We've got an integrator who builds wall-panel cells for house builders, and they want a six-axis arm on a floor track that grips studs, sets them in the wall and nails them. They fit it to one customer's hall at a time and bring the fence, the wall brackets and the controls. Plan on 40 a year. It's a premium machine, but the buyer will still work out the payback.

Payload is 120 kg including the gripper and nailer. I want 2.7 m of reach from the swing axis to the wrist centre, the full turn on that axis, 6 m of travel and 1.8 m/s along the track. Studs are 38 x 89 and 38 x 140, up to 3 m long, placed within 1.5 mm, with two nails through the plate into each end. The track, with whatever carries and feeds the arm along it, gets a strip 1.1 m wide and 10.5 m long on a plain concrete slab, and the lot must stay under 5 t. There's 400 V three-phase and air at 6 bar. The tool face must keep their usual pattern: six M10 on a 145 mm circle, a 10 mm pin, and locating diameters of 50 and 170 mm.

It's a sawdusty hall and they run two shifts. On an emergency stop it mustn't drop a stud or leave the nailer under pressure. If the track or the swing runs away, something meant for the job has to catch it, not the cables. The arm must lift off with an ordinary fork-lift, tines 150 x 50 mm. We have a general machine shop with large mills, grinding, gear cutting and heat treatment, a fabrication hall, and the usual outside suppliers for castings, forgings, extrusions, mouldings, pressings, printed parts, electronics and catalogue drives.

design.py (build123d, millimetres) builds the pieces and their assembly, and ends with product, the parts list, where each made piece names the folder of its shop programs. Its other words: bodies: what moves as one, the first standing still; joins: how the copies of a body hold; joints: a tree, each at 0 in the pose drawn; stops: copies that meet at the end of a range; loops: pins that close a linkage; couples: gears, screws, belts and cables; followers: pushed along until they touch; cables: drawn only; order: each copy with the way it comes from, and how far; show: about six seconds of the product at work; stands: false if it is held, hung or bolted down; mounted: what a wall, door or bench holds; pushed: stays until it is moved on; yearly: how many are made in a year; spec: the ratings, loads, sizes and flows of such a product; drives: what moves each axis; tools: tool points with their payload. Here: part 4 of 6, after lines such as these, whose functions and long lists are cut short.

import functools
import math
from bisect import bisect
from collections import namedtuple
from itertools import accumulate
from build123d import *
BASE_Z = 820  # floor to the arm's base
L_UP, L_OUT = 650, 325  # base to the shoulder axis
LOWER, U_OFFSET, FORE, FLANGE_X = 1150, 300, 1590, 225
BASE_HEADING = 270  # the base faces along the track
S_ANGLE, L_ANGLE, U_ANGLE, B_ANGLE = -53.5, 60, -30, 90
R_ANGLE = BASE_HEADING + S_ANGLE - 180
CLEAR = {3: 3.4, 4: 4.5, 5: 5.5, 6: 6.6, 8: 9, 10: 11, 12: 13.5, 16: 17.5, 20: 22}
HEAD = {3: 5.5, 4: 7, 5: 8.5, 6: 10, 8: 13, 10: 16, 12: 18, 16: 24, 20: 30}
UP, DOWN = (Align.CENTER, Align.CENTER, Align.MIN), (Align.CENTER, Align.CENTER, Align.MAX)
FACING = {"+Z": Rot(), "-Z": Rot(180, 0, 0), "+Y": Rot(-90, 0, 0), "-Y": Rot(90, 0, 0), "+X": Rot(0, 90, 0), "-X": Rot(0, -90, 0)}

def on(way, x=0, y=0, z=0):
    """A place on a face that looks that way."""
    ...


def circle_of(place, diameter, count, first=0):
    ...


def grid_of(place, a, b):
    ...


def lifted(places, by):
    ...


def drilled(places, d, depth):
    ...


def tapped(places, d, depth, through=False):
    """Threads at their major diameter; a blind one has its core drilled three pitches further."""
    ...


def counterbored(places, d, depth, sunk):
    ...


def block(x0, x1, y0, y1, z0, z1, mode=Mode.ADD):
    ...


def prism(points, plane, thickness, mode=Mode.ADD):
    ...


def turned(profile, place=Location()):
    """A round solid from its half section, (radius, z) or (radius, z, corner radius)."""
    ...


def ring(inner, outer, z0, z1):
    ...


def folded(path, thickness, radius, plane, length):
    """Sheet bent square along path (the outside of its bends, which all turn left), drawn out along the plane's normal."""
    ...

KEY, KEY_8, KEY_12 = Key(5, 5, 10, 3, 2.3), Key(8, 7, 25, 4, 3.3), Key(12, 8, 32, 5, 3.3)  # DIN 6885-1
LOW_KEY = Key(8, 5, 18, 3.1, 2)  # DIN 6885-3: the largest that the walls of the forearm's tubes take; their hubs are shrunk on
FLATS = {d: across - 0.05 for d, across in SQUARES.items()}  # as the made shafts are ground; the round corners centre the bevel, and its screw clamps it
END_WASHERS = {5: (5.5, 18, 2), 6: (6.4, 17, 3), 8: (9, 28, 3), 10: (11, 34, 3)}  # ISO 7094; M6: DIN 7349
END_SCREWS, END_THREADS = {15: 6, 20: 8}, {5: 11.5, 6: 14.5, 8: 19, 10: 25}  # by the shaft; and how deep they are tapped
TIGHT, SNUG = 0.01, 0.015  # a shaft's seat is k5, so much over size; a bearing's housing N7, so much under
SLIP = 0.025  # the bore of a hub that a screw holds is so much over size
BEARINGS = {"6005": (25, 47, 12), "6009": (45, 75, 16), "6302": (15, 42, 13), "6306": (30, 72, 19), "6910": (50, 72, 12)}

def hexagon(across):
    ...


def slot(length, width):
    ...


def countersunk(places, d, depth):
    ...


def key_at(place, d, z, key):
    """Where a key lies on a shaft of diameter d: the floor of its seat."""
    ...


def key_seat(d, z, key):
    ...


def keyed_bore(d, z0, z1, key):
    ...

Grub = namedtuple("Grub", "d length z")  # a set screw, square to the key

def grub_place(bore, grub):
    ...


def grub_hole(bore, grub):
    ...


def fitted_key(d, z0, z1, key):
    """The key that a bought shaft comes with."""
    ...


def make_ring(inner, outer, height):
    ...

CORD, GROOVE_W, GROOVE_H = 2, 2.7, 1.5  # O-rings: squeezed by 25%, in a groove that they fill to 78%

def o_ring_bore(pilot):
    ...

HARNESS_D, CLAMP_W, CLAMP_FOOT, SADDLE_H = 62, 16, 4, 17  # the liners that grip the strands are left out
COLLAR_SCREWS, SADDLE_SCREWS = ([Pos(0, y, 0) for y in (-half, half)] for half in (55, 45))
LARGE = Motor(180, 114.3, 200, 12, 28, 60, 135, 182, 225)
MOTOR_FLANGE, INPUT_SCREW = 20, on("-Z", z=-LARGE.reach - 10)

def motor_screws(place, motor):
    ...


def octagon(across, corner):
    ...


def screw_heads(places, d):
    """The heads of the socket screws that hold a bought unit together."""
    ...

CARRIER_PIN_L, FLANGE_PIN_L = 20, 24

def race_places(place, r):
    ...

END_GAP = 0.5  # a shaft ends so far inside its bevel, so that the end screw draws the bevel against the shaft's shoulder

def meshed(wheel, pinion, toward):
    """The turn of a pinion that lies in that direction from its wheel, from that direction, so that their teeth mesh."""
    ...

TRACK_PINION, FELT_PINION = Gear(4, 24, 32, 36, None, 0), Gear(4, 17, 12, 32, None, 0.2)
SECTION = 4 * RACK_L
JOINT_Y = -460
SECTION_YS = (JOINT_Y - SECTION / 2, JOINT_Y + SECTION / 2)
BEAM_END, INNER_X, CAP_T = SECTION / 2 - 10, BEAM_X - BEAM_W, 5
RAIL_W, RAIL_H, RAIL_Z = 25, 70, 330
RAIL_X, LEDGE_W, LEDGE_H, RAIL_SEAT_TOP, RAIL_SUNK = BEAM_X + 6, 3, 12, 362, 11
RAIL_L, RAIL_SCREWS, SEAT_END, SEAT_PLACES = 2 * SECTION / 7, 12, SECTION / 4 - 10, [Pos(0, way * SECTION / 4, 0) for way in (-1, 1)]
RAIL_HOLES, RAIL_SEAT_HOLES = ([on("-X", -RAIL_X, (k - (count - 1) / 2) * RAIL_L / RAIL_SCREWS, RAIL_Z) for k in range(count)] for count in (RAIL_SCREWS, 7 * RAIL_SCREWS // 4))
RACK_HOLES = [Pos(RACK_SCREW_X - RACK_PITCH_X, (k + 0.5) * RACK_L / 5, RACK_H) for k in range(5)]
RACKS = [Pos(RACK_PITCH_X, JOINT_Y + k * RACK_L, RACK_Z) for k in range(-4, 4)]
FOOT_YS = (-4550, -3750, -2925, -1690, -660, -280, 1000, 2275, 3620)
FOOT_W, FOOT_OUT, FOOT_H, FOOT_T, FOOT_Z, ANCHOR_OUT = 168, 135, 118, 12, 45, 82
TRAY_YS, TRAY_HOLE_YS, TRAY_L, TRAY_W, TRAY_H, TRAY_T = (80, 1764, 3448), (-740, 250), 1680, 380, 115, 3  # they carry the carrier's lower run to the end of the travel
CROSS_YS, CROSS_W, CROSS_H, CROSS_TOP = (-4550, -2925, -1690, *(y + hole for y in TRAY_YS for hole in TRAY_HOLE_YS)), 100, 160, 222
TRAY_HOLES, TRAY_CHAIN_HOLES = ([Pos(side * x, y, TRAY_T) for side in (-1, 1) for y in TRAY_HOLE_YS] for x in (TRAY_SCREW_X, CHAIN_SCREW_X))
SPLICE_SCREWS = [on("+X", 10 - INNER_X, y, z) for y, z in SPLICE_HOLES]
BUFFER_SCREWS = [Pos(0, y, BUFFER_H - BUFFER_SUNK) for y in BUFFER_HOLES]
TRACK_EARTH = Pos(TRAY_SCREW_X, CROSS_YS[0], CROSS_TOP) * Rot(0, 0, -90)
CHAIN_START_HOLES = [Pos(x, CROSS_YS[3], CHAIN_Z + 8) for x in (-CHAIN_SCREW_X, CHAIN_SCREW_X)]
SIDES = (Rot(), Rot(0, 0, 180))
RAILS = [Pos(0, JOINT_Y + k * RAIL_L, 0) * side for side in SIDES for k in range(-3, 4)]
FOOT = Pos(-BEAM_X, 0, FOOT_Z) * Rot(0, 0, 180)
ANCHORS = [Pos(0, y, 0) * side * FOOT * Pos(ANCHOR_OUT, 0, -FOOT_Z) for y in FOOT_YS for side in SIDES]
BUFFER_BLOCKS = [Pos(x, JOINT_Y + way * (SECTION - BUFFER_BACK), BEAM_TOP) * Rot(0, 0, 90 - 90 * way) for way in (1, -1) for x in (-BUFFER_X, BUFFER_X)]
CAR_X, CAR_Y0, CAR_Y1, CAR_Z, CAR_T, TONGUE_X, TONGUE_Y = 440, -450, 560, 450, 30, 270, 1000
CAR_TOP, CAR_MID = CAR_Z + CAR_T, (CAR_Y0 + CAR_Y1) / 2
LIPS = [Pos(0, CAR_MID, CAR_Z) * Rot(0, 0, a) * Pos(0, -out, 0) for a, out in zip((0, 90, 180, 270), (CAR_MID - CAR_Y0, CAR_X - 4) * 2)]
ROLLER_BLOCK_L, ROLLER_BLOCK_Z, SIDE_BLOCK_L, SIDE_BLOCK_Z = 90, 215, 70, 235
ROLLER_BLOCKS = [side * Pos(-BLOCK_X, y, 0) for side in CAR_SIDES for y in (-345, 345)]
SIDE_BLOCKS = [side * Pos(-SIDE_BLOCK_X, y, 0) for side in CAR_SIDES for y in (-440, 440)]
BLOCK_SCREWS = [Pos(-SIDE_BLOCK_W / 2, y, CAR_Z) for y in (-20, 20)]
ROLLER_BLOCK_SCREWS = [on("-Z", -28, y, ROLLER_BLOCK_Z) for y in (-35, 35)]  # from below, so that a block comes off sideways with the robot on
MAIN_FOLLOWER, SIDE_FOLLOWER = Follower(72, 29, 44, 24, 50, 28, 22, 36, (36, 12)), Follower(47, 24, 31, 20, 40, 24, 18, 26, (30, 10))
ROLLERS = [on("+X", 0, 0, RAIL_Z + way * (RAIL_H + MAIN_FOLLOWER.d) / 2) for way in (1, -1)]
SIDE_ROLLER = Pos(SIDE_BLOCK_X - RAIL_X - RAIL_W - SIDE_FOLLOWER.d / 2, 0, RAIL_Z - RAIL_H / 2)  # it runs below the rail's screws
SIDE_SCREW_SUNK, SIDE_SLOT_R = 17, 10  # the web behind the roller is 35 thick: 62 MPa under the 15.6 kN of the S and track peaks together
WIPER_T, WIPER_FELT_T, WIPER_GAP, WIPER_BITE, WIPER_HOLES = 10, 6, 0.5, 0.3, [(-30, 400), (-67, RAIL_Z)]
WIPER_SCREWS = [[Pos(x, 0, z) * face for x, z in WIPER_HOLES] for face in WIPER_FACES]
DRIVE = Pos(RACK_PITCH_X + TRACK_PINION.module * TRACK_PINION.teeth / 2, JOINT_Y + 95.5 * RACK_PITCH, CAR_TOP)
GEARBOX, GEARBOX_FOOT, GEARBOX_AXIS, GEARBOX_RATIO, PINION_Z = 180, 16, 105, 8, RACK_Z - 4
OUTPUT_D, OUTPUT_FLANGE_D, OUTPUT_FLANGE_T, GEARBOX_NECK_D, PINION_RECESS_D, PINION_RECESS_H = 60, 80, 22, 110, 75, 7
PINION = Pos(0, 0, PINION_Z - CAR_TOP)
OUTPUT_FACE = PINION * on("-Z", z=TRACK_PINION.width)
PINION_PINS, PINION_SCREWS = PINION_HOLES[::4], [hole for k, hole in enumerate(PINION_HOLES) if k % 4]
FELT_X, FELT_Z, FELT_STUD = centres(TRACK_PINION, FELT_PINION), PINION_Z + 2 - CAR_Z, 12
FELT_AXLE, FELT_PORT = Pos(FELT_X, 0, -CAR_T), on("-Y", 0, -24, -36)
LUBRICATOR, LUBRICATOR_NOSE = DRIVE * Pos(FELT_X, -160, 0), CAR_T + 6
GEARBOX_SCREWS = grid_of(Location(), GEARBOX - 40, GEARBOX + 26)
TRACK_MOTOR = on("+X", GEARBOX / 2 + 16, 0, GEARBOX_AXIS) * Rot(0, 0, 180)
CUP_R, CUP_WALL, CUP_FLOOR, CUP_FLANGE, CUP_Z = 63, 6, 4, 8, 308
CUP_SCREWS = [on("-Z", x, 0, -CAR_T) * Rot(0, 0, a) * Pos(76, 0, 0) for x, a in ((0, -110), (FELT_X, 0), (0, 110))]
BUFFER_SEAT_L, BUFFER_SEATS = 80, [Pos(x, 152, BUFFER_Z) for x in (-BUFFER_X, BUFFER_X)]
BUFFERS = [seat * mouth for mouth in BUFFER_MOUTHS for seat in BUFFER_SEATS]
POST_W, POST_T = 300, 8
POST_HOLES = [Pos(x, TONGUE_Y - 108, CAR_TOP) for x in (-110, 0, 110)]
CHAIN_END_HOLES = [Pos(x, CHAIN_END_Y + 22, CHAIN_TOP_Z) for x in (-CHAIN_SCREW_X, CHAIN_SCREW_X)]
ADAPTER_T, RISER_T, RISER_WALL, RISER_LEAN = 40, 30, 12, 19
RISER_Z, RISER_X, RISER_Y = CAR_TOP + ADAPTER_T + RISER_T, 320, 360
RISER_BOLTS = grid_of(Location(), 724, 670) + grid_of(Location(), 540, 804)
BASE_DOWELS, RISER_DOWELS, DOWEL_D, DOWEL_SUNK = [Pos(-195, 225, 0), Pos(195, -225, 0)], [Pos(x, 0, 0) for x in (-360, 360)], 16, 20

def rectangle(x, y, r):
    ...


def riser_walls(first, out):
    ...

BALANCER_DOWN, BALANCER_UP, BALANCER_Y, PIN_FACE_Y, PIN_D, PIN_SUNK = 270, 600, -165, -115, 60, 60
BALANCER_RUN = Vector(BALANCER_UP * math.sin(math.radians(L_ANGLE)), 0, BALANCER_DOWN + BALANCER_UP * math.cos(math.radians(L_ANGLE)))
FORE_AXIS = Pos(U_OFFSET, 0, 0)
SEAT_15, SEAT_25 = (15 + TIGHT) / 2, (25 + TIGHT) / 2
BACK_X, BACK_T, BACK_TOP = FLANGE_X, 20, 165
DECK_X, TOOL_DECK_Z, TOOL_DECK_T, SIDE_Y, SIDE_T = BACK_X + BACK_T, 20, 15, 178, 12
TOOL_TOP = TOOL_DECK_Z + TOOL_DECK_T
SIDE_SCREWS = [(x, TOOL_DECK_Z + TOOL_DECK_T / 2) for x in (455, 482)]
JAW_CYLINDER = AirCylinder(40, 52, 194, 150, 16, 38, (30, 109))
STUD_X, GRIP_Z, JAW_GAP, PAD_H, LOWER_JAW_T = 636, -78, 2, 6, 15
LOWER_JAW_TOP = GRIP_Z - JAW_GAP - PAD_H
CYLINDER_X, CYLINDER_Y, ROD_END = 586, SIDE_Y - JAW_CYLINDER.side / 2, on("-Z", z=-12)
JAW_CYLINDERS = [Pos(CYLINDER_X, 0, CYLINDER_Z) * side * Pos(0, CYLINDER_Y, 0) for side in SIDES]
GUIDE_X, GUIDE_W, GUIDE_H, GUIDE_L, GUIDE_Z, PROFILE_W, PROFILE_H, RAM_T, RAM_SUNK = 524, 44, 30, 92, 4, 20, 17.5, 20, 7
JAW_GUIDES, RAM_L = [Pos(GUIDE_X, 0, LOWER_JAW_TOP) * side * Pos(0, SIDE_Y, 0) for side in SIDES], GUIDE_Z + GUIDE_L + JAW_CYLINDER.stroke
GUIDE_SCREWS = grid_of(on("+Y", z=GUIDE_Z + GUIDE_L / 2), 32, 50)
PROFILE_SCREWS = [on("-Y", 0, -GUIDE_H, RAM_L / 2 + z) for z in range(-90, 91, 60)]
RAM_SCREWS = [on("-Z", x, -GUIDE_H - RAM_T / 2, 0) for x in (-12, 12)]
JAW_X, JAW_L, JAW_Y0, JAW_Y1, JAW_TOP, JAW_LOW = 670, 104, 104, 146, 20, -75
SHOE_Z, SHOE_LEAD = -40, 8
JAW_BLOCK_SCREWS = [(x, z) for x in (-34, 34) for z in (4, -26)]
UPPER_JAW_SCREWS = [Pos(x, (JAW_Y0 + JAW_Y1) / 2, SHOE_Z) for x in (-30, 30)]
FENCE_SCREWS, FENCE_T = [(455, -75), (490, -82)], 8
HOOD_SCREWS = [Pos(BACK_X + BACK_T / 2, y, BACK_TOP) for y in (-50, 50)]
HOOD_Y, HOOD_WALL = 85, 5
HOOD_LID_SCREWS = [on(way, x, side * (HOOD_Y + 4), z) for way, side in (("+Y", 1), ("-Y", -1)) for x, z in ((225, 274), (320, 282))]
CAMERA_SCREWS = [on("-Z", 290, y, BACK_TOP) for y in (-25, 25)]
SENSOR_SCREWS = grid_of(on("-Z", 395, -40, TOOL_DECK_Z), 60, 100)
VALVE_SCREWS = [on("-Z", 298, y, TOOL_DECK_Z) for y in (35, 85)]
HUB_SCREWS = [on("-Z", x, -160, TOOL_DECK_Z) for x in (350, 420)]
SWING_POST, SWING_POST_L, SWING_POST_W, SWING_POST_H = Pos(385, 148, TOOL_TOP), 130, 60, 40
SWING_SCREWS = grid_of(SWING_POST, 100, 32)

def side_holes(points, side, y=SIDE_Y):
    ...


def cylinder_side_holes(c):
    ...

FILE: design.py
def make_side_plate():
    plane = Plane.XZ.offset(-SIDE_T)
    with BuildPart() as plate:
        prism([(440, 55, 6), (612, 55, 6), (612, JAW_TOP), (JAW_X + JAW_L / 2, JAW_TOP, 4), (JAW_X + JAW_L / 2, JAW_LOW, 4), (STUD_X, JAW_LOW), (STUD_X, -122, 6), (608, -122, 6), (592, -92, 10), (500, -98), (440, -88, 6)], plane, SIDE_T)
        with BuildSketch(plane):
            SlotArc(Edge.make_three_point_arc((596, -10), (560, 6), (518, 8)), 13)
            with Locations(*[(x, -56) for x in range(641, 705, 21)]):
                SlotOverall(20, 12, rotation=70)
        extrude(amount=SIDE_T, mode=Mode.SUBTRACT)
        for unit, holes, d in ((JAW_CYLINDERS[0], cylinder_side_holes(JAW_CYLINDER), 6), (JAW_GUIDES[0], GUIDE_SCREWS, 5)):
            drilled([Pos(0, SIDE_T - SIDE_Y, 0) * unit * hole for hole in holes], CLEAR[d], SIDE_T)
        drilled(side_holes(SIDE_SCREWS + [(JAW_X + x, z) for x, z in JAW_BLOCK_SCREWS], 1, SIDE_T), CLEAR[8], SIDE_T)
        tapped(side_holes(FENCE_SCREWS, 1, SIDE_T), 8, SIDE_T, through=True)
    return plate.part


def make_stud_fence():
    with BuildPart() as fence:
        prism([(430, -56, 6), (505, -70, 6), (505, -92), (592, -124, 4), (574, -150, 4), (430, -100, 6)], Plane.XZ.offset(-FENCE_T), FENCE_T)
        drilled(side_holes(FENCE_SCREWS, 1, FENCE_T), CLEAR[8], FENCE_T)
    return fence.part


def make_jaw_block():
    with BuildPart() as jaw:
        prism([(SIDE_Y, JAW_TOP), (JAW_Y0, JAW_TOP), (JAW_Y0, JAW_TOP - 10), (JAW_Y1, JAW_TOP - 10), (JAW_Y1, JAW_LOW), (SIDE_Y, JAW_LOW)], Plane.YZ.offset(-JAW_L / 2), JAW_L)
        tapped(side_holes(JAW_BLOCK_SCREWS, 1), 8, 16)
        drilled(lifted(UPPER_JAW_SCREWS, JAW_TOP - SHOE_Z), CLEAR[6], 10)
    return jaw.part


def make_upper_jaw():
    with BuildPart() as jaw:
        block(-JAW_L / 2, JAW_L / 2, JAW_Y0 + 1, JAW_Y1 - 1, SHOE_Z, JAW_TOP - 10)
        drilled(lifted(UPPER_JAW_SCREWS, JAW_TOP - SHOE_Z), CLEAR[6], JAW_TOP - SHOE_Z)
    return jaw.part


def make_jaw_shoe():
    """Carries the upper pad, and is changed with it."""
    half = [(JAW_L / 2 - SHOE_LEAD, GRIP_Z + PAD_H), (JAW_L / 2, GRIP_Z + PAD_H + SHOE_LEAD), (JAW_L / 2, SHOE_Z)]
    with BuildPart() as shoe:
        prism(half + [(-x, z) for x, z in half[::-1]], Plane.XZ.offset(1 - JAW_Y1), JAW_Y1 - JAW_Y0 - 2)
        tapped(UPPER_JAW_SCREWS, 6, 13)
    return shoe.part


def make_lower_jaw():
    back, inner, tip = GUIDE_X - GUIDE_W / 2 - 3, SIDE_Y - GUIDE_H - RAM_T - 8, JAW_X + JAW_L / 2
    with BuildPart() as jaw:
        prism([(back, SIDE_Y - 2, 6), (back, inner, 6), (570, JAW_Y0, 20), (tip, JAW_Y0, 6), (tip, JAW_Y1 - 2, 6), (624, JAW_Y1 - 2, 6), (600, SIDE_Y - 2, 6)], Plane.XY.offset(-LOWER_JAW_T / 2), LOWER_JAW_T)
        holes = [JAW_CYLINDERS[0] * ROD_END, *(JAW_GUIDES[0] * s for s in RAM_SCREWS)]
        drilled(lifted(holes, LOWER_JAW_TOP + LOWER_JAW_T / 2), CLEAR[8], LOWER_JAW_T)
    return jaw.part


def make_jaw_ram():
    with BuildPart() as ram:
        block(-GUIDE_W / 2, GUIDE_W / 2, -GUIDE_H - RAM_T, -GUIDE_H, 0, RAM_L)
        counterbored(lifted(PROFILE_SCREWS, RAM_T), 6, RAM_T, RAM_SUNK)
        tapped(RAM_SCREWS, 8, 18)
    return ram.part


def rail_profile(play):
    half = [(PROFILE_W / 2 + play + x, y - GUIDE_H) for x, y in ((0, 0), (0, 5), (-2.5, 7.5), (-2.5, 10.5), (0, 13), (0, 15.5), (-2, PROFILE_H + play))]
    return half + [(-x, y) for x, y in half[::-1]]


def make_jaw_rail():
    with BuildPart() as rail:
        prism(rail_profile(0), Plane.XY.offset(1), RAM_L - 1)
        tapped(PROFILE_SCREWS, 6, 10)
    return rail.part


def make_jaw_guide_block():
    with BuildPart() as guide:
        block(-GUIDE_W / 2, GUIDE_W / 2, 4.6 - GUIDE_H, 0, GUIDE_Z + 13, GUIDE_Z + GUIDE_L - 13)
        block(1 - GUIDE_W / 2, GUIDE_W / 2 - 1, 4.6 - GUIDE_H, -1, GUIDE_Z, GUIDE_Z + GUIDE_L)  # end caps with their wipers
        prism(rail_profile(0.03), Plane.XY, RAM_L, Mode.SUBTRACT)
        tapped(GUIDE_SCREWS, 5, 10)
    return guide.part


def make_jaw_pad():
    with BuildPart() as pad:
        block(SHOE_LEAD - JAW_L / 2, JAW_L / 2 - SHOE_LEAD, JAW_Y0 + 2, JAW_Y1 - 2, 0, PAD_H)
    return pad.part


def make_cylinder_body(c):
    """A compact air cylinder, drawn in: its rod ends under z = 0."""
    with BuildPart() as cylinder:
        prism(rectangle(c.side / 2, c.side / 2, 3), Plane.XY, c.high)
        drilled([on("-Z")], c.rod + 0.1, 22)
        drilled([on("-Z", z=22)], c.bore, c.stroke + 12)
        tapped(cylinder_side_holes(c), 6, 10, through=True)
    return cylinder.part


def make_cylinder_slide(c):
    """Its piston and rod."""
    with BuildPart() as slide:
        add(turned(ring(0, c.rod, ROD_END.position.Z, c.stroke + 22)))
        add(turned(ring(0, c.bore - 0.1, c.stroke + 22, c.stroke + 34)))
        tapped([ROD_END], 8, 13)
    return slide.part


HOOD_X = 202
HOOD_SIDE = [(HOOD_X, BACK_TOP), (320, BACK_TOP), (348, 298), (HOOD_X, 286)]
HOOD_GLAND = on("-X", HOOD_X, 0, 215)


def make_camera_hood():
    with BuildPart() as hood:
        prism(HOOD_SIDE, Plane.XZ.offset(-HOOD_Y), 2 * HOOD_Y)
        prism([(HOOD_X + HOOD_WALL, BACK_TOP + 8), (360, BACK_TOP + 8), (360, 310), (HOOD_X + HOOD_WALL, 310)], Plane.XZ.offset(8 - HOOD_Y), 2 * HOOD_Y - 16, Mode.SUBTRACT)
        drilled(lifted(HOOD_SCREWS, 8) + CAMERA_SCREWS, 11, 8)
        drilled(lifted(HOOD_LID_SCREWS, -4), 5, 8)  # for heat-set inserts
        drilled([HOOD_GLAND], 20.5, HOOD_WALL)
    return hood.part


def make_hood_insert():
    with BuildPart() as insert:
        add(turned(ring(4, 5, -6, 0)))
    return insert.part


def make_gland_nut():
    with BuildPart() as nut:
        extrude(hexagon(26), -4)
        drilled([Location()], 20, 4)
    return nut.part


def make_screw_sleeve():
    """Takes a screw's load off the plastic; its flange lies under the head."""
    with BuildPart() as sleeve:
        add(turned([(CLEAR[6] / 2, -8), (5.4, -8), (5.4, 0), (9, 0), (9, 1.5), (CLEAR[6] / 2, 1.5)]))
    return sleeve.part


def make_hood_lid():
    (x1, z1), (x0, z0) = HOOD_SIDE[2:]
    with BuildPart() as lid:
        prism([(x0, z0 + 0.3), (x1, z1 + 0.3), (392, 322), (390, 327), (x1 - 2, z1 + 5), (x0, z0 + 5)], Plane.XZ.offset(-HOOD_Y - 4), 2 * HOOD_Y + 8)
        for y in (-HOOD_Y - 4, HOOD_Y):
            prism([(x0, z0 + 1), (x0 + 4, z0 - 28), (x1 - 10, z1 - 32), (x1, z1 - 14), (391, 312), (391, 323), (x1, z1 + 1)], Plane.XZ.offset(-y - 4), 4)  # skirts, which run on along the visor
        prism([(240, z0 + 5), (290, z0 + 9), (290, z0 + 16), (240, z0 + 12)], Plane.XZ.offset(-30), 60)  # a pad on its top
        drilled(HOOD_LID_SCREWS, CLEAR[4], 4)
    return lid.part


def make_camera():
    with BuildPart() as camera:
        prism(rectangle(28, 45, 6), Plane.XY.offset(BACK_TOP + 8).shift_origin((290, 0, BACK_TOP + 8)), 90)
        add(turned([(0, 0), (20, 0), (20, 16), (17, 16), (17, 12), (0, 14)], on("+X", 318, 0, 238)))
        tapped(lifted(CAMERA_SCREWS, -8), 6, 9)
    return camera.part

def make_depth_sensor():
    with BuildPart() as sensor:
        prism([(350, TOOL_TOP), (440, TOOL_TOP), (440, 160, 6), (350, 160, 6)], Plane.XZ.offset(-35), 150)
        prism(rectangle(62, 26, 5), Plane.YZ.offset(438).shift_origin((438, -40, 125)), 2, Mode.SUBTRACT)
        tapped(lifted(SENSOR_SCREWS, -TOOL_DECK_T), 6, 12)
    return sensor.part


VALVE_PORTS = [Pos(x, y, 112) for x in (280, 316) for y in range(28, 100, 22)]
AIR_IN, AIR_ON = (on("+Y", x, 116, 50) for x in (276, 302))  # the two ends of its supply gallery
HUB_PLUGS = [Pos(x, -160, 164) for x in range(346, 480, 32)]


def make_valve_terminal():
    with BuildPart() as valves:
        block(262, 334, 14, 108, TOOL_TOP, 65)
        for y in range(28, 100, 22):
            block(266, 330, y - 10, y + 10, 65, 98)
        with Locations(*VALVE_PORTS):
            Cylinder(7, 14, align=DOWN)
        with Locations(AIR_IN, AIR_ON):
            Cylinder(10, 10, align=DOWN)
        tapped(lifted(VALVE_SCREWS, -TOOL_DECK_T), 6, 12)
    return valves.part


def make_sensor_hub():
    with BuildPart() as hub:
        prism([(330, TOOL_TOP), (436, TOOL_TOP), (436, 62), (490, 62), (490, 150, 6), (330, 150, 6)], Plane.XZ.offset(145), 30)
        with Locations(*HUB_PLUGS):
            Cylinder(7.5, 14, align=DOWN)
        tapped(lifted(HUB_SCREWS, -TOOL_DECK_T), 6, 12)
    return hub.part


# ---- The nailer's swing, about its own axis: a geared servo motor and a toothed belt ----
SWING, SWING_ANGLE = Pos(350, 450, TOOL_TOP + SWING_POST_H), -37
# A 5M belt, 500 long, with carbon cords: it bears some 1500 N, where a nail asks 740 and the drive's peak 940
PULLEYS, BELT_CENTRES, BELT_ANGLE, BELT_Z, BELT_W, PULLEY_RIM = (24, 60), 142, -45, 13.5, 25, 2
SWING_MOTOR = Rot(0, 0, BELT_ANGLE) * Pos(BELT_CENTRES, 0, 0) * Rot(0, 0, -BELT_ANGLE)
SWING_MOTOR_SCREWS, BELT_SET = circle_of(SWING_MOTOR, 70, 4, 45), 1  # the motor shifts so far each way in its holes, to tighten the belt
# In the gear motor a rotor of 0.64 N m at 3000 rpm turns the sun of a two-stage planetary head, whose carrier is the output shaft. Head and belt pass on 80%: 32 N m
GEARHEAD_RATIO, PLANET_CARRIER_D, PLANET_CARRIER_ZS = 25, 39, (-41, -21)
ROTOR_D, ROTOR_ZS, SUN_D, SUN_ZS = 32, (-74, -50), 8, (-93, -28)
# The nailer hangs on an end screw, sunk in the large pulley, which draws hub, inner rings and sleeve against the spindle's shoulder
PULLEY_GRUB, PULLEY_KEY, PULLEY_HUB_Z = Grub(5, 10, BELT_W / 2), 15, 30.5
SWING_FLOOR, BAND_H, SWING_ROOF = 10, 32, 8
GUARD_OUTLINE = [(177, -164, 20), (153, -32, 60), (47, 80, 70), (-75, 68, 70), (-73, -164, 40)]
GUARD_ROOM = [(161, -148, 10), (138, -40, 46), (41, 64, 56), (-59, 53, 56), (-57, -148, 26)]
BAND_SCREWS = [Pos(x, y, SWING_FLOOR) for x, y in ((150, -156), (-15, -156), (-66, -60), (0, 67), (97, 15))]
SPINDLE_BLOCK_Z, SPINDLE_Z, SPINDLE_TOP = -90, -107, PULLEY_HUB_Z - END_GAP
SPINDLE_BLOCK_SCREWS, SPINDLE_SCREWS = circle_of(Location(), 64, 4, 45), circle_of(on("-Z", 0, 0, SPINDLE_Z), 46, 4, 45)
SPINDLE_RACE, SPINDLE_RACE_W = (BEARINGS["6005"][1] - SNUG) / 2, BEARINGS["6005"][2]
SPINDLE_BLOCK_PROFILE = [(SPINDLE_RACE + 0.5, SPINDLE_BLOCK_Z), (38, SPINDLE_BLOCK_Z), (40, SPINDLE_BLOCK_Z + 2), (40, 0), (SPINDLE_RACE + 0.5, 0), (SPINDLE_RACE, -0.5), (SPINDLE_RACE, -SPINDLE_RACE_W),
                         (20, -SPINDLE_RACE_W), (20, SPINDLE_BLOCK_Z + SPINDLE_RACE_W), (SPINDLE_RACE, SPINDLE_BLOCK_Z + SPINDLE_RACE_W), (SPINDLE_RACE, SPINDLE_BLOCK_Z + 0.5)]
SPINDLE_PROFILE = [(0, SPINDLE_Z), (30, SPINDLE_Z), (30, SPINDLE_Z + 12), (15, SPINDLE_Z + 12), (15, SPINDLE_BLOCK_Z), (SEAT_25, SPINDLE_BLOCK_Z), (SEAT_25, SPINDLE_TOP - 0.5), (12, SPINDLE_TOP), (0, SPINDLE_TOP)]
SPINDLE_SLEEVE = ring(25.2, 31, SPINDLE_BLOCK_Z + SPINDLE_RACE_W, -SPINDLE_RACE_W)


def make_swing_post():
    with BuildPart() as post:
        with Locations(SWING_POST):
            Box(SWING_POST_L, SWING_POST_W, SWING_POST_H, align=UP)
        drilled(lifted(SWING_SCREWS, SWING_POST_H), CLEAR[8], SWING_POST_H)
    return post.part


def make_swing_floor():
    x, y, _ = (SWING.inverse() * SWING_POST).position
    left, right, end = x - SWING_POST_L / 2, x + SWING_POST_L / 2, y - SWING_POST_W / 2
    with BuildPart() as floor:
        prism([*GUARD_OUTLINE[:4], (-73, -164), (left, -225, 30), (left, end, 6), (right, end, 6), (right, -164, 20)], Plane.XY, SWING_FLOOR)
        countersunk(lifted(SPINDLE_BLOCK_SCREWS, SWING_FLOOR), 6, SWING_FLOOR)
        drilled(lifted(SWING_MOTOR_SCREWS, SWING_FLOOR), 5 + 2 * BELT_SET, SWING_FLOOR)
        drilled([Pos(0, 0, SWING_FLOOR)], 41, SWING_FLOOR)
        drilled([SWING_MOTOR * Pos(0, 0, SWING_FLOOR)], 50.5 + 2 * BELT_SET, SWING_FLOOR)
        drilled(lifted([SWING.inverse() * s for s in SWING_SCREWS], SWING_POST_H + SWING_FLOOR), CLEAR[8], SWING_FLOOR)
        tapped(BAND_SCREWS, 6, SWING_FLOOR, through=True)
    return floor.part


def make_wide_washer():
    return make_ring(5.3, 15, 2)


def make_belt_guard():
    with BuildPart() as guard:
        prism(GUARD_OUTLINE, Plane.XY.offset(SWING_FLOOR), BAND_H)
        prism(GUARD_ROOM, Plane.XY.offset(SWING_FLOOR), BAND_H, Mode.SUBTRACT)
        drilled(lifted(BAND_SCREWS, BAND_H), CLEAR[6], BAND_H)
    return guard.part


def make_swing_roof():
    with BuildPart() as roof:
        prism(GUARD_OUTLINE, Plane.XY.offset(SWING_FLOOR + BAND_H), SWING_ROOF)
        drilled([Pos(x, y, SWING_FLOOR + BAND_H + SWING_ROOF) for x, y in ((35, -90), (-30, -8))], 11, SWING_ROOF)  # these and the slot are too small for a finger
        extrude(Pos(-8, 30, SWING_FLOOR + BAND_H) * Rot(0, 0, -37) * slot(44, 11), SWING_ROOF, mode=Mode.SUBTRACT)
        countersunk(lifted(BAND_SCREWS, BAND_H + SWING_ROOF), 6, SWING_ROOF)
    return roof.part


def make_spindle_block():
    with BuildPart() as holder:
        add(turned(SPINDLE_BLOCK_PROFILE))
        tapped(SPINDLE_BLOCK_SCREWS, 6, 12)
    return holder.part


def make_spindle():
    with BuildPart() as spindle:
        add(turned(SPINDLE_PROFILE))
        key_seat(25, PULLEY_KEY, KEY_8)
        tapped(SPINDLE_SCREWS, 6, 12, through=True)
        tapped([Pos(0, 0, SPINDLE_TOP)], 10, END_THREADS[10])
    return spindle.part


def make_spindle_sleeve():
    with BuildPart() as sleeve:
        add(turned(SPINDLE_SLEEVE))
    return sleeve.part


def make_swing_motor_case():
    with BuildPart() as case:
        prism(rectangle(31, 31, 5), Plane.XY.offset(-45), 45)
        prism(octagon(60, 7), Plane.XY.offset(-98), 53)
        Cylinder(25, 4, align=UP)
        for d, z0, z1 in ((14.1, PLANET_CARRIER_ZS[1], 4), (PLANET_CARRIER_D + 1, *PLANET_CARRIER_ZS), (ROTOR_D + 1, *ROTOR_ZS), (SUN_D + 0.1, SUN_ZS[0] - 1, SUN_ZS[1])):
            drilled([Pos(0, 0, z1)], d, z1 - z0)
        tapped(circle_of(Location(), 70, 4, 45), 5, 10)
    return case.part


def make_swing_motor_shaft():
    """With the planets' carrier."""
    low, high = PLANET_CARRIER_ZS[0] + 0.1, PLANET_CARRIER_ZS[1] - 0.1
    with BuildPart() as shaft:
        add(turned([(0, low), (PLANET_CARRIER_D / 2, low), (PLANET_CARRIER_D / 2, high), (7, high), (7, 36), (0, 36)]))
        drilled([on("-Z", z=low)], SUN_D + 1, SUN_ZS[1] + 1 - low)
        fitted_key(14, 12, 34, KEY)
    return shaft.part


def make_swing_motor_rotor():
    with BuildPart() as rotor:
        add(turned(ring(0, SUN_D, *SUN_ZS)))
        add(turned(ring(0, ROTOR_D, ROTOR_ZS[0] + 0.1, ROTOR_ZS[1] - 0.1)))
    return rotor.part


def pulley_radius(teeth):
    return teeth * 5 / (2 * math.pi) - 0.57


def pulley_blank(teeth):
    """Its teeth are drawn at their tips."""
    r, top = pulley_radius(teeth), BELT_W + PULLEY_RIM
    return turned([(0, -PULLEY_RIM), (r + 3, -PULLEY_RIM), (r + 3, -0.5), (r, -0.5), (r, BELT_W + 0.5), (r + 3, BELT_W + 0.5), (r + 3, top), (0, top)])


def make_small_pulley():
    with BuildPart() as pulley:
        add(pulley_blank(PULLEYS[0]))
        keyed_bore(14 + SLIP, -PULLEY_RIM, BELT_W + PULLEY_RIM, KEY)
        grub_hole(14, PULLEY_GRUB)
    return pulley.part


def make_large_pulley():
    top = BELT_W + PULLEY_RIM
    with BuildPart() as pulley:
        add(pulley_blank(PULLEYS[1]))
        add(turned(ring(0, 35, -BELT_Z, 0)))
        keyed_bore(25 + SLIP, -BELT_Z, top, KEY_8)
        drilled([Pos(0, 0, top)], 40, BELT_Z + top - PULLEY_HUB_Z)
    return pulley.part


def make_belt():
    small, large = (pulley_radius(teeth) for teeth in PULLEYS)
    lean = math.asin((large - small) / BELT_CENTRES)
    with BuildPart() as belt:
        for thick, mode in ((2, Mode.ADD), (0, Mode.SUBTRACT)):
            with BuildSketch():
                a, b = ((x + (r + thick) * math.sin(lean), (r + thick) * math.cos(lean)) for x, r in ((0, large), (BELT_CENTRES, small)))
                with BuildLine():
                    Line(a, b)
                    ThreePointArc(b, (BELT_CENTRES + small + thick, 0), (b[0], -b[1]))
                    Line((b[0], -b[1]), (a[0], -a[1]))
                    ThreePointArc((a[0], -a[1]), (-large - thick, 0), a)
                make_face()
            extrude(amount=BELT_W, dir=(0, 0, 1), mode=mode)
    return belt.part


# ---- The nailer, about the swing's axis: x along the nail ----
# The nose lies level with the stud, and nails slantwise through the wall plate into its end: swung by 57 and 63 degrees, 60 and 27 inside its edge
NAIL_Y, NAIL_Z, ARM_T = 220, -175, 6
NAIL = on("+X", 0, NAIL_Y, NAIL_Z)
FEED = Pos(-95, 62, SPINDLE_Z - ARM_T)  # an air slide table, whose ball guide bears 60 N m; pressing the nose asks 27
FEED_L, FEED_W, FEED_H, TABLE_T, FEED_STROKE = 178, 70, 28, 10, 100
FEED_SCREWS, TABLE_SCREWS = grid_of(Location(), 110, 54), grid_of(on("-Z", -35, 0, -FEED_H - TABLE_T), 40, 54)
FEED_BORES = [on("+X", FEED_L / 2, y, -13) for y in (-12, 12)]
FEED_PORTS = [on("-Y", x, -FEED_W / 2, -FEED_H / 2) for x in (-16, -68, -42)]  # the last takes the reed switches' lead
MOUNT_X, MOUNT_T = -81, 12
HANDLE_SCREWS = [on("-X", MOUNT_X + MOUNT_T, y, NAIL_Z) for y in (45, 120)]
CAP_LUGS = circle_of(NAIL * Pos(0, 0, -152), 104, 4, 45)


def make_nailer_arm():
    with BuildPart() as arm:
        folded([(-160, SPINDLE_Z), (-200, SPINDLE_Z), (-200, SPINDLE_Z - 56)], ARM_T, 9, Plane.XZ.offset(-150), 235)
        prism([(-165, -85), (-43, -100, 20), (42, -25, 20), (25, 45, 20), (-128, 182, 10), (-180, 182, 6), (-180, 150), (-165, 150)], Plane.XY.offset(SPINDLE_Z - ARM_T), ARM_T)
        prism([(-160, -55, 8), (-62, -62, 8), (-150, 22, 8)], Plane.XY.offset(SPINDLE_Z - ARM_T), ARM_T, Mode.SUBTRACT)
        drilled(lifted(SPINDLE_SCREWS, ARM_T) + lifted([FEED * s for s in FEED_SCREWS], ARM_T), CLEAR[6], ARM_T)
        drilled([on("-X", -200, y, SPINDLE_Z - 40) for y in range(-55, 130, 35)], 7, ARM_T)
    return arm.part


def feed_rail(play, mode):
    half = [(8 + play, 1 - FEED_H), (11 + play, -FEED_H - 5 - play)]
    prism(half + [(-y, z) for y, z in half[::-1]], Plane.YZ.offset(-FEED_L / 2), FEED_L + 20 * play, mode)


def make_feed_body():
    with BuildPart() as cylinder:
        Box(FEED_L, FEED_W, FEED_H, align=DOWN)
        feed_rail(0, Mode.ADD)
        drilled(FEED_BORES, 8.1, 20)
        drilled(lifted(FEED_BORES, -20), 16, FEED_STROKE + 10)
        tapped(FEED_SCREWS, 6, 12)
    return cylinder.part


def make_feed_table():
    front = FEED_L / 2 + TABLE_T
    with BuildPart() as table:
        block(front - FEED_L, front, -FEED_W / 2, FEED_W / 2, -FEED_H - TABLE_T, -FEED_H - 0.1)
        feed_rail(0.05, Mode.SUBTRACT)
        block(FEED_L / 2 + 2, front, -FEED_W / 2, FEED_W / 2, -FEED_H - 1, -3)
        tapped(TABLE_SCREWS, 6, TABLE_T, through=True)
        for bore in FEED_BORES:
            add(turned([(0, 3), (4, 3), (4, -FEED_STROKE - 20), (7.95, -FEED_STROKE - 20), (7.95, -FEED_STROKE - 30), (0, -FEED_STROKE - 30)], bore))
    return table.part


def make_nailer_mount():
    top, front = FEED.position.Z - FEED_H - TABLE_T, MOUNT_X + MOUNT_T
    with BuildPart() as mount:
        prism([(-162, top), (front, top), (front, NAIL_Z - 20), (MOUNT_X, NAIL_Z - 20), (MOUNT_X, top - MOUNT_T), (-162, top - MOUNT_T)], Plane.XZ.offset(-136), 112)
        drilled(lifted([FEED * s for s in TABLE_SCREWS], MOUNT_T), CLEAR[6], MOUNT_T)
        drilled(lifted(HANDLE_SCREWS, MOUNT_T), CLEAR[8], MOUNT_T)
    return mount.part


def make_nailer_body():
    with BuildPart() as nailer:
        add(turned([(0, -137), (62, -137), (62, -98), (57, -92), (55, -40, 60), (42, 0), (0, 0)], NAIL))
        prism([(MOUNT_X + MOUNT_T, NAIL_Z - 21, 6), (-25, NAIL_Z - 21, 16), (-25, NAIL_Z + 21, 16), (MOUNT_X + MOUNT_T, NAIL_Z + 21, 6)], Plane.XZ.offset(-NAIL_Y + 30), NAIL_Y - 30)
        add(turned(ring(0, 16, 0, 26), on("-Y", -47, 0, NAIL_Z)))  # air inlet
        for lug in CAP_LUGS:  # ribs for the cap's screws
            add(turned([(0, 15), (12, 15), (12, 56, 6), (0, 66)], lug))
        tapped(HANDLE_SCREWS, 8, 16)
    return nailer.part


def make_nailer_cap():
    """With its four screws."""
    with BuildPart() as cap:
        add(turned([(0, -137), (62, -137), (62, -152), (56, -156), (48, -202, 10), (0, -202)], NAIL))
        drilled(CAP_LUGS, 17, 60)
        for lug in CAP_LUGS:
            add(turned(ring(0, HEAD[6], -6, 0), lug))
            extrude(lug * Pos(0, 0, -6) * hexagon(5), 3, mode=Mode.SUBTRACT)
    return cap.part


def make_nailer_deflector():
    """Turns the exhaust aside."""
    with BuildPart() as deflector:
        add(turned([(0, -202), (32, -202), (32, -215, 3), (0, -215)], NAIL))
        with Locations(NAIL * Pos(24, 0, -207)):
            Box(20, 30, 5, mode=Mode.SUBTRACT)
    return deflector.part


def make_nailer_magazine():
    """The nose, with the coil of nails beside it."""
    with BuildPart() as magazine:
        add(turned([(0, 0), (46, 0), (46, 7), (20, 9), (17, 80), (20, 82), (20, 122), (8, 124), (7, 160), (0, 160)], NAIL))
        add(turned([(0, 10), (56, 10, 10), (56, 108, 10), (0, 108)], on("+X", 0, 85, NAIL_Z)))
        prism([(22, 120), (104, 120), (122, NAIL_Y - 10), (22, NAIL_Y - 10)], Plane.XY.offset(NAIL_Z - 13), 30)
        screw_heads(circle_of(NAIL * Pos(0, 0, 8), 72, 4, 45), 6)
        block(30, 122, NAIL_Y - 6, NAIL_Y + 6, NAIL_Z + 14, NAIL_Z + 27)  # the arm of the nose safety, and the wheel that sets its depth
        add(turned([(0, 30), (9, 30, 2), (9, 52, 2), (0, 52)], on("+X", 0, NAIL_Y, NAIL_Z + 28)))
        add(turned([(0, -20), (6, -20), (6, 46, 2), (0, 46)], Pos(112, NAIL_Y - 30, NAIL_Z)))  # the feed door's latch
        add(turned([(0, 0), (12, 0, 2), (12, 50, 2), (0, 50)], on("+Y", 70, 146, NAIL_Z + 22)))  # the feed piston
        for x in (34, 58, 82):  # ribs round the canister
            add(turned(ring(108, 116, x - 2, x + 2), on("+X", 0, 85, NAIL_Z)))
    return magazine.part


# ======== Where the links stand ========
WORLD = Location()
BASE = Pos(0, 0, BASE_Z) * Rot(0, 0, BASE_HEADING)
TURRET = BASE * Rot(0, 0, S_ANGLE)
ARM = TURRET * Pos(L_OUT, 0, L_UP) * Rot(0, L_ANGLE, 0)
ELBOW = ARM * Pos(0, 0, LOWER) * Rot(0, -90 - U_ANGLE, 0)
FOREARM = ELBOW * FORE_AXIS
WRIST = FOREARM * Pos(0, 0, -FORE) * Rot(0, 0, -R_ANGLE)
NAILER = WRIST * SWING * Rot(0, 0, SWING_ANGLE)
BALANCER = TURRET * Pos(L_OUT, BALANCER_Y, L_UP - BALANCER_DOWN) * Rot(0, math.degrees(math.atan2(BALANCER_RUN.X, BALANCER_RUN.Z)), 0)

# ======== The plan of assembly: each step gives a body its copies, and says from which side of their own place they come ========
LAYOUT, JOINS, SCREWS, O_RINGS = {}, [], {}, {}
SCREW_NAMES = {"ISO4762": "Cap screw", "ISO7380": "Button screw", "ISO10642": "Countersunk screw", "ISO4017": "Hexagon bolt", "ISO4026": "Set screw"}
CAP, BUTTON, SUNK, HEXAGON, SET = SCREW_NAMES
KEY_NAMES = {KEY: "Key", LOW_KEY: "Low key", KEY_8: "Spindle key"}


def spot(place, x=0, y=0, z=0):
    return [round(c, 3) + 0 for c in (place * Pos(x, y, z)).position]


def heading(place, way="+Z"):
    return [round(c, 7) + 0 for c in Plane(place * FACING[way]).z_dir]


def within(frame, places):
    return [frame * place for place in places]


def each(name):
    return [f"{name}-{k + 1}" for k in range(len(LAYOUT[name]))]


def last(name):
    return each(name)[-1]


def lay(body, name, place, **joins):
    """One more copy; joins name what it is welded, pressed, glued or clamped to."""
    LAYOUT.setdefault(name, []).append((body, place))
    JOINS.extend([last(name), other, how] for how, others in joins.items() for other in others)
    return last(name)


def step(copies, place, way, travel):
    return [{"put": copies, "from": heading(place, way), "travel": travel}]


def put(body, name, places, way="+Z", travel=60, **joins):
    """Copies that come from the same side share a step."""
    sides = {}
    for place in places:
        sides.setdefault(tuple(heading(place, way)), []).append(lay(body, name, place, **joins))
    return [{"put": copies, "from": list(side), "travel": travel} for side, copies in sides.items()]


def screws(body, standard, d, length, places, over=0, travel=None):
    """over: the thickness between the places and the heads."""
    name = f"{SCREW_NAMES[standard]} M{d}x{length}"
    SCREWS[name] = (standard, d, length)
    return put(body, name, lifted(places, over), travel=travel or length + 5)


def round_corner(steps, place, way):
    """For what has no straight way in: it comes from that side first."""
    return [{"put": s["put"], "path": [[round(c * s["travel"], 4) for c in s["from"]], [round(c * 300, 4) for c in heading(place, way)]]} for s in steps]


def aside(name, steps, place, way, travel):
    return [{"group": name, "steps": steps}, *step([f"@{name}"], place, way, travel)]


def keyed(body, place, d, z, shaft, key):
    return put(body, KEY_NAMES[key], [key_at(place, d, z, key)], travel=10, press=[last(shaft)])


def end_screw(body, d, face):
    """Draws what is on a shaft against its shoulder."""
    standard, length = {5: (BUTTON, 12), 6: (CAP, 16), 8: (CAP, 20), 10: (HEXAGON, 25)}[d]
    return put(body, f"End washer M{d}", [face], travel=20) + screws(body, standard, d, length, [face], END_WASHERS[d][2])


def hub(body, name, place, bore, grub, way="-Z"):
    """A keyed wheel, and the set screw that keeps it on its shaft."""
    return put(body, name, [place], way) + screws(body, SET, grub.d, grub.length, [place * grub_place(bore, grub)], travel=20)


def bevel_gear(body, name, place, bevel):
    if bevel.grub:
        return hub(body, name, place, FLATS[bevel.bore], bevel.grub)
    return put(body, name, [place], "-Z") + end_screw(body, END_SCREWS[bevel.bore], place * on("-Z", z=bevel.toe))


def bearing(size, place, outer, inner, way="+Z", travel=40):
    """outer, inner: the body that carries each ring."""
    return step([lay(outer, f"Bearing {size} outer ring", place), lay(inner, f"Bearing {size} inner ring", place)], place, way, travel)


def pressed(*pairs):
    """Press fits between the latest copies of pieces that are in place."""
    JOINS.extend([last(a), last(b), "press"] for a, b in pairs)
    return []


def o_ring(body, face, bore):
    """Into its groove in that face."""
    O_RINGS[f"O-ring {bore}"] = bore
    return put(body, f"O-ring {bore}", [face * Pos(0, 0, -GROOVE_H / 2)], travel=100)


def plugs(body, ports):
    return put(body, "Grease plug", ports, travel=20)


def earth(body, place, length):
    return put(body, "Earth lug", [place], travel=20) + screws(body, HEXAGON, 8, length, [place], 1)


def saddle(body, place):
    return put(body, "Harness saddle", [place], travel=40) + screws(body, BUTTON, 4, 8, within(place, SADDLE_SCREWS), CLAMP_FOOT)


def motor(size, m, body, axis, place, turn=0):
    parts = [lay(body, f"{size} motor {part}", place) for part in ("stator", "brake", "encoder")]
    return step([*parts, lay(f"{axis} rotor", f"{size} motor rotor", place * Rot(0, 0, turn))], place, "+Z", 90) + o_ring(body, place * on("-Z"), o_ring_bore(m.pilot))


def motor_bolts(body, place, m, holes=slice(None)):
    return screws(body, CAP, m.screw, 35 if m is LARGE else 30, motor_screws(place, m)[holes], MOTOR_FLANGE)


def reducer(axis, r, case, carrier, gear=None):
    """With its two O-rings. case, carrier, gear: the body and the place of each."""
    parts = [lay(case[0], f"{axis} reducer case", case[1]), *(lay(case[0], f"{axis} reducer bearing", place) for place in race_places(case[1], r)), lay(case[0], f"{axis} reducer seal", case[1])]
    parts += [lay(carrier[0], f"{axis} reducer carrier", carrier[1]), *([lay(gear[0], f"{axis} reducer input", gear[1])] if gear else [])]
    return step(parts, case[1], "+Z", 60) + o_ring(case[0], case[1] * on("-Z"), o_ring_bore(r.pilot)) + o_ring(carrier[0], carrier[1] * Pos(0, 0, r.height), r.o_ring)


def geared_motor(size, m, body, axis, place, name, pinion, at, turn):
    """A motor that goes in with its pinion on; at: the pinion's height under the flange."""
    steps = motor(size, m, body, axis, place, turn) + hub(f"{axis} rotor", name, place * Pos(0, 0, at) * Rot(0, 0, turn), pinion.bore, pinion.grub)
    return aside(f"{axis} motor", steps, place, "+Z", 120) + motor_bolts(body, place, m)


def direct_motor(body, axis, place, gear, holes=slice(None)):
    """A large motor that goes in with its reducer's input gear on."""
    steps = motor("Large", LARGE, body, axis, place) + put(f"{axis} rotor", gear, [place], "-Z") + screws(f"{axis} rotor", CAP, 8, 25, [place * INPUT_SCREW], travel=130)
    return aside(f"{axis} motor", steps, place, "+Z", 200) + motor_bolts(body, place, LARGE, holes)


def track_section(y):
    """Two beams with their cross members, caps, seats and feet, welded up."""
    middle, here = Pos(0, y, 0), lambda ys: [v for v in ys if abs(v - y) < SECTION / 2]
    steps = put("track", "Track beam", [middle])
    steps += put("track", "Cross member", [Pos(0, v, 0) for v in here(CROSS_YS)], "+X", weld=[last("Track beam")])
    steps += put("track", "Track beam", [middle * SIDES[1]], "-X", weld=each("Cross member")[-len(here(CROSS_YS)):])
    for side, beam in zip(SIDES, each("Track beam")[-2:]):
        steps += put("track", "Rack seat", within(middle * side, SEAT_PLACES), "+X", weld=[beam]) + put("track", "Rail seat", within(middle * side, SEAT_PLACES), "-X", weld=[beam])
        steps += put("track", "Beam cap", [middle * side * Pos(0, -BEAM_END, 0)], "-Y", weld=[beam]) + put("track", "Beam cap", [middle * side * Pos(0, BEAM_END + CAP_T, 0)], "+Y", weld=[beam])
        steps += put("track", "Foot", [Pos(0, v, 0) * side * FOOT for v in here(FOOT_YS)], "+X", weld=[beam])
    return steps


def track():
    steps = track_section(SECTION_YS[0]) + aside("far section", track_section(SECTION_YS[1]), WORLD, "+Y", 200)
    steps += put("track", "Splice plate", within(Pos(0, JOINT_Y, 0), SIDES), "+X")
    steps += screws("track", HEXAGON, 12, 25, [Pos(0, JOINT_Y, 0) * side * hole for side in SIDES for hole in SPLICE_SCREWS])
    steps += put("track", "Levelling sleeve", ANCHORS) + put("track", "Floor pad", ANCHORS, "-X", 100)
    steps += put("track", "Levelling lock nut", lifted(ANCHORS, FOOT_Z + FOOT_T)) + put("track", "Anchor", ANCHORS, travel=100)
    for rail in RAILS:
        steps += put("track", "Guide rail", [rail], "-X") + screws("track", CAP, 10, 35, within(rail, RAIL_HOLES), RAIL_W - RAIL_SUNK)
    for rack in RACKS:
        steps += put("track", "Rack", [rack]) + screws("track", CAP, 8, 45, within(rack, RACK_HOLES))
    trays = [Pos(0, y, CROSS_TOP) for y in TRAY_YS]
    steps += put("track", "Chain tray", trays, "+Y", 100) + screws("track", BUTTON, 8, 12, [tray * hole for tray in trays for hole in TRAY_HOLES])
    return steps + earth("track", TRACK_EARTH, 10)


def carriage():
    steps = put("carriage", "Carriage plate", [WORLD]) + put("carriage", "Carriage lip", LIPS[::2], "-Z", weld=["Carriage plate-1"])
    steps += put("carriage", "Side lip", LIPS[1::2], "-Z", weld=["Carriage plate-1"]) + put("carriage", "Buffer seat", BUFFER_SEATS, "-Z", weld=["Carriage plate-1"])
    steps += put("carriage", "Roller block", ROLLER_BLOCKS, "-Z") + put("carriage", "Side roller block", SIDE_BLOCKS, "-Z")
    steps += screws("carriage", CAP, 12, 260, [holder * hole for holder in ROLLER_BLOCKS for hole in ROLLER_BLOCK_SCREWS])
    steps += screws("carriage", CAP, 16, 35, [holder * hole for holder in SIDE_BLOCKS for hole in BLOCK_SCREWS], CAR_T - SIDE_SCREW_SUNK)
    studs = [holder * roller for holder in ROLLER_BLOCKS for roller in ROLLERS]
    steps += put("carriage", "Cam roller", studs) + put("carriage", "Roller nut", [stud * on("-Z", z=-MAIN_FOLLOWER.seat) for stud in studs])
    for stud in (holder * SIDE_ROLLER for holder in SIDE_BLOCKS):
        steps += round_corner(put("carriage", "Side roller", [stud], travel=SIDE_FOLLOWER.length + 2), WORLD, "+Y" if stud.position.Y > CAR_MID else "-Y")
        steps += put("carriage", "Side roller nut", [stud * on("-Z", z=-SIDE_FOLLOWER.seat)])
    for k, holder in enumerate(SIDE_BLOCKS):
        (upper, lower), way = within(holder, WIPER_SCREWS[k % 2]), 2 * (k % 2) - 1
        wiper = holder * Pos(0, way * (SIDE_BLOCK_L + WIPER_T) / 2, 0)
        steps += step([lay("carriage", f"Wiper {part}", wiper) for part in ("housing", "felt")], upper, "+Z", 60) + screws("carriage", CAP, 8, 20, [lower] + [upper] * (way > 0), WIPER_T)
        if way < 0:
            steps += put("carriage", "Rail oiler", [holder], "-Y") + screws("carriage", CAP, 8, 30, [upper], WIPER_T + 6)
    felt = DRIVE * FELT_AXLE * Pos(0, 0, FELT_Z) * Rot(0, 0, meshed(TRACK_PINION, FELT_PINION, 0))
    steps += step([lay("carriage", "Felt axle", DRIVE * FELT_AXLE), lay("felt pinion", "Felt pinion", felt)], WORLD, "-Z", 60) + put("carriage", "Lubricator", [LUBRICATOR])
    steps += put("carriage", "Pinion guard", [DRIVE], "-Z") + put("carriage", "Screw sleeve", within(DRIVE, lifted(CUP_SCREWS, CUP_FLANGE)))
    steps += screws("carriage", CAP, 6, 20, within(DRIVE, CUP_SCREWS), CUP_FLANGE + 1.5)
    steps = aside("carriage", steps + put("carriage", "Buffer", BUFFERS), WORLD, "-Y", 5400)
    steps += put("track", "Buffer block", BUFFER_BLOCKS) + screws("track", CAP, 16, 50, [stop * hole for stop in BUFFER_BLOCKS for hole in BUFFER_SCREWS])
    gearbox = [lay("carriage", "Track gearbox case", DRIVE), lay("track pinion", "Track gearbox output", DRIVE)]
    pinion = put("track pinion", "Flange pin", lifted(within(DRIVE * OUTPUT_FACE, PINION_PINS), -FLANGE_PIN_L / 2)) + put("track pinion", "Track pinion", [DRIVE * PINION], "-Z")
    pinion += screws("track pinion", CAP, 10, 40, within(DRIVE * OUTPUT_FACE, PINION_SCREWS), TRACK_PINION.width - PINION_RECESS_H)
    steps += aside("track drive", step(gearbox, DRIVE, "+Z", 60) + pinion, DRIVE, "+Z", 200) + screws("carriage", CAP, 12, 45, within(DRIVE, GEARBOX_SCREWS), GEARBOX_FOOT)
    steps += direct_motor("carriage", "track", DRIVE * TRACK_MOTOR, "Track gearbox input")
    steps += put("carriage", "Carrier post", [WORLD]) + screws("carriage", CAP, 12, 35, POST_HOLES, POST_T)
    steps += put("track", "Carrier fixed run", [WORLD], "+Y", 100) + screws("track", CAP, 8, 20, CHAIN_START_HOLES)
    steps += put("carriage", "Carrier moving run", [WORLD], travel=700) + screws("carriage", CAP, 8, 16, CHAIN_END_HOLES, 8)
    riser = put("carriage", "Riser foot", [Pos(0, 0, CAR_TOP + ADAPTER_T)])
    for end in riser_walls(0, RISER_Y):
        riser += put("carriage", "Riser end", [end], weld=["Riser foot-1"])
    riser += put("carriage", "Riser side", riser_walls(90, RISER_X), weld=["Riser foot-1", *each("Riser end")])
    riser += put("carriage", "Riser top", [BASE * Pos(0, 0, -RISER_T)], weld=each("Riser end") + each("Riser side"))
    steps += put("carriage", "Riser dowel", lifted(RISER_DOWELS, CAR_TOP - DOWEL_SUNK)) + put("carriage", "Adapter plate", [Pos(0, 0, CAR_TOP)], travel=80) + aside("riser", riser, WORLD, "+Z", 400)
    return steps + screws("carriage", HEXAGON, 20, 90, RISER_BOLTS, RISER_Z)
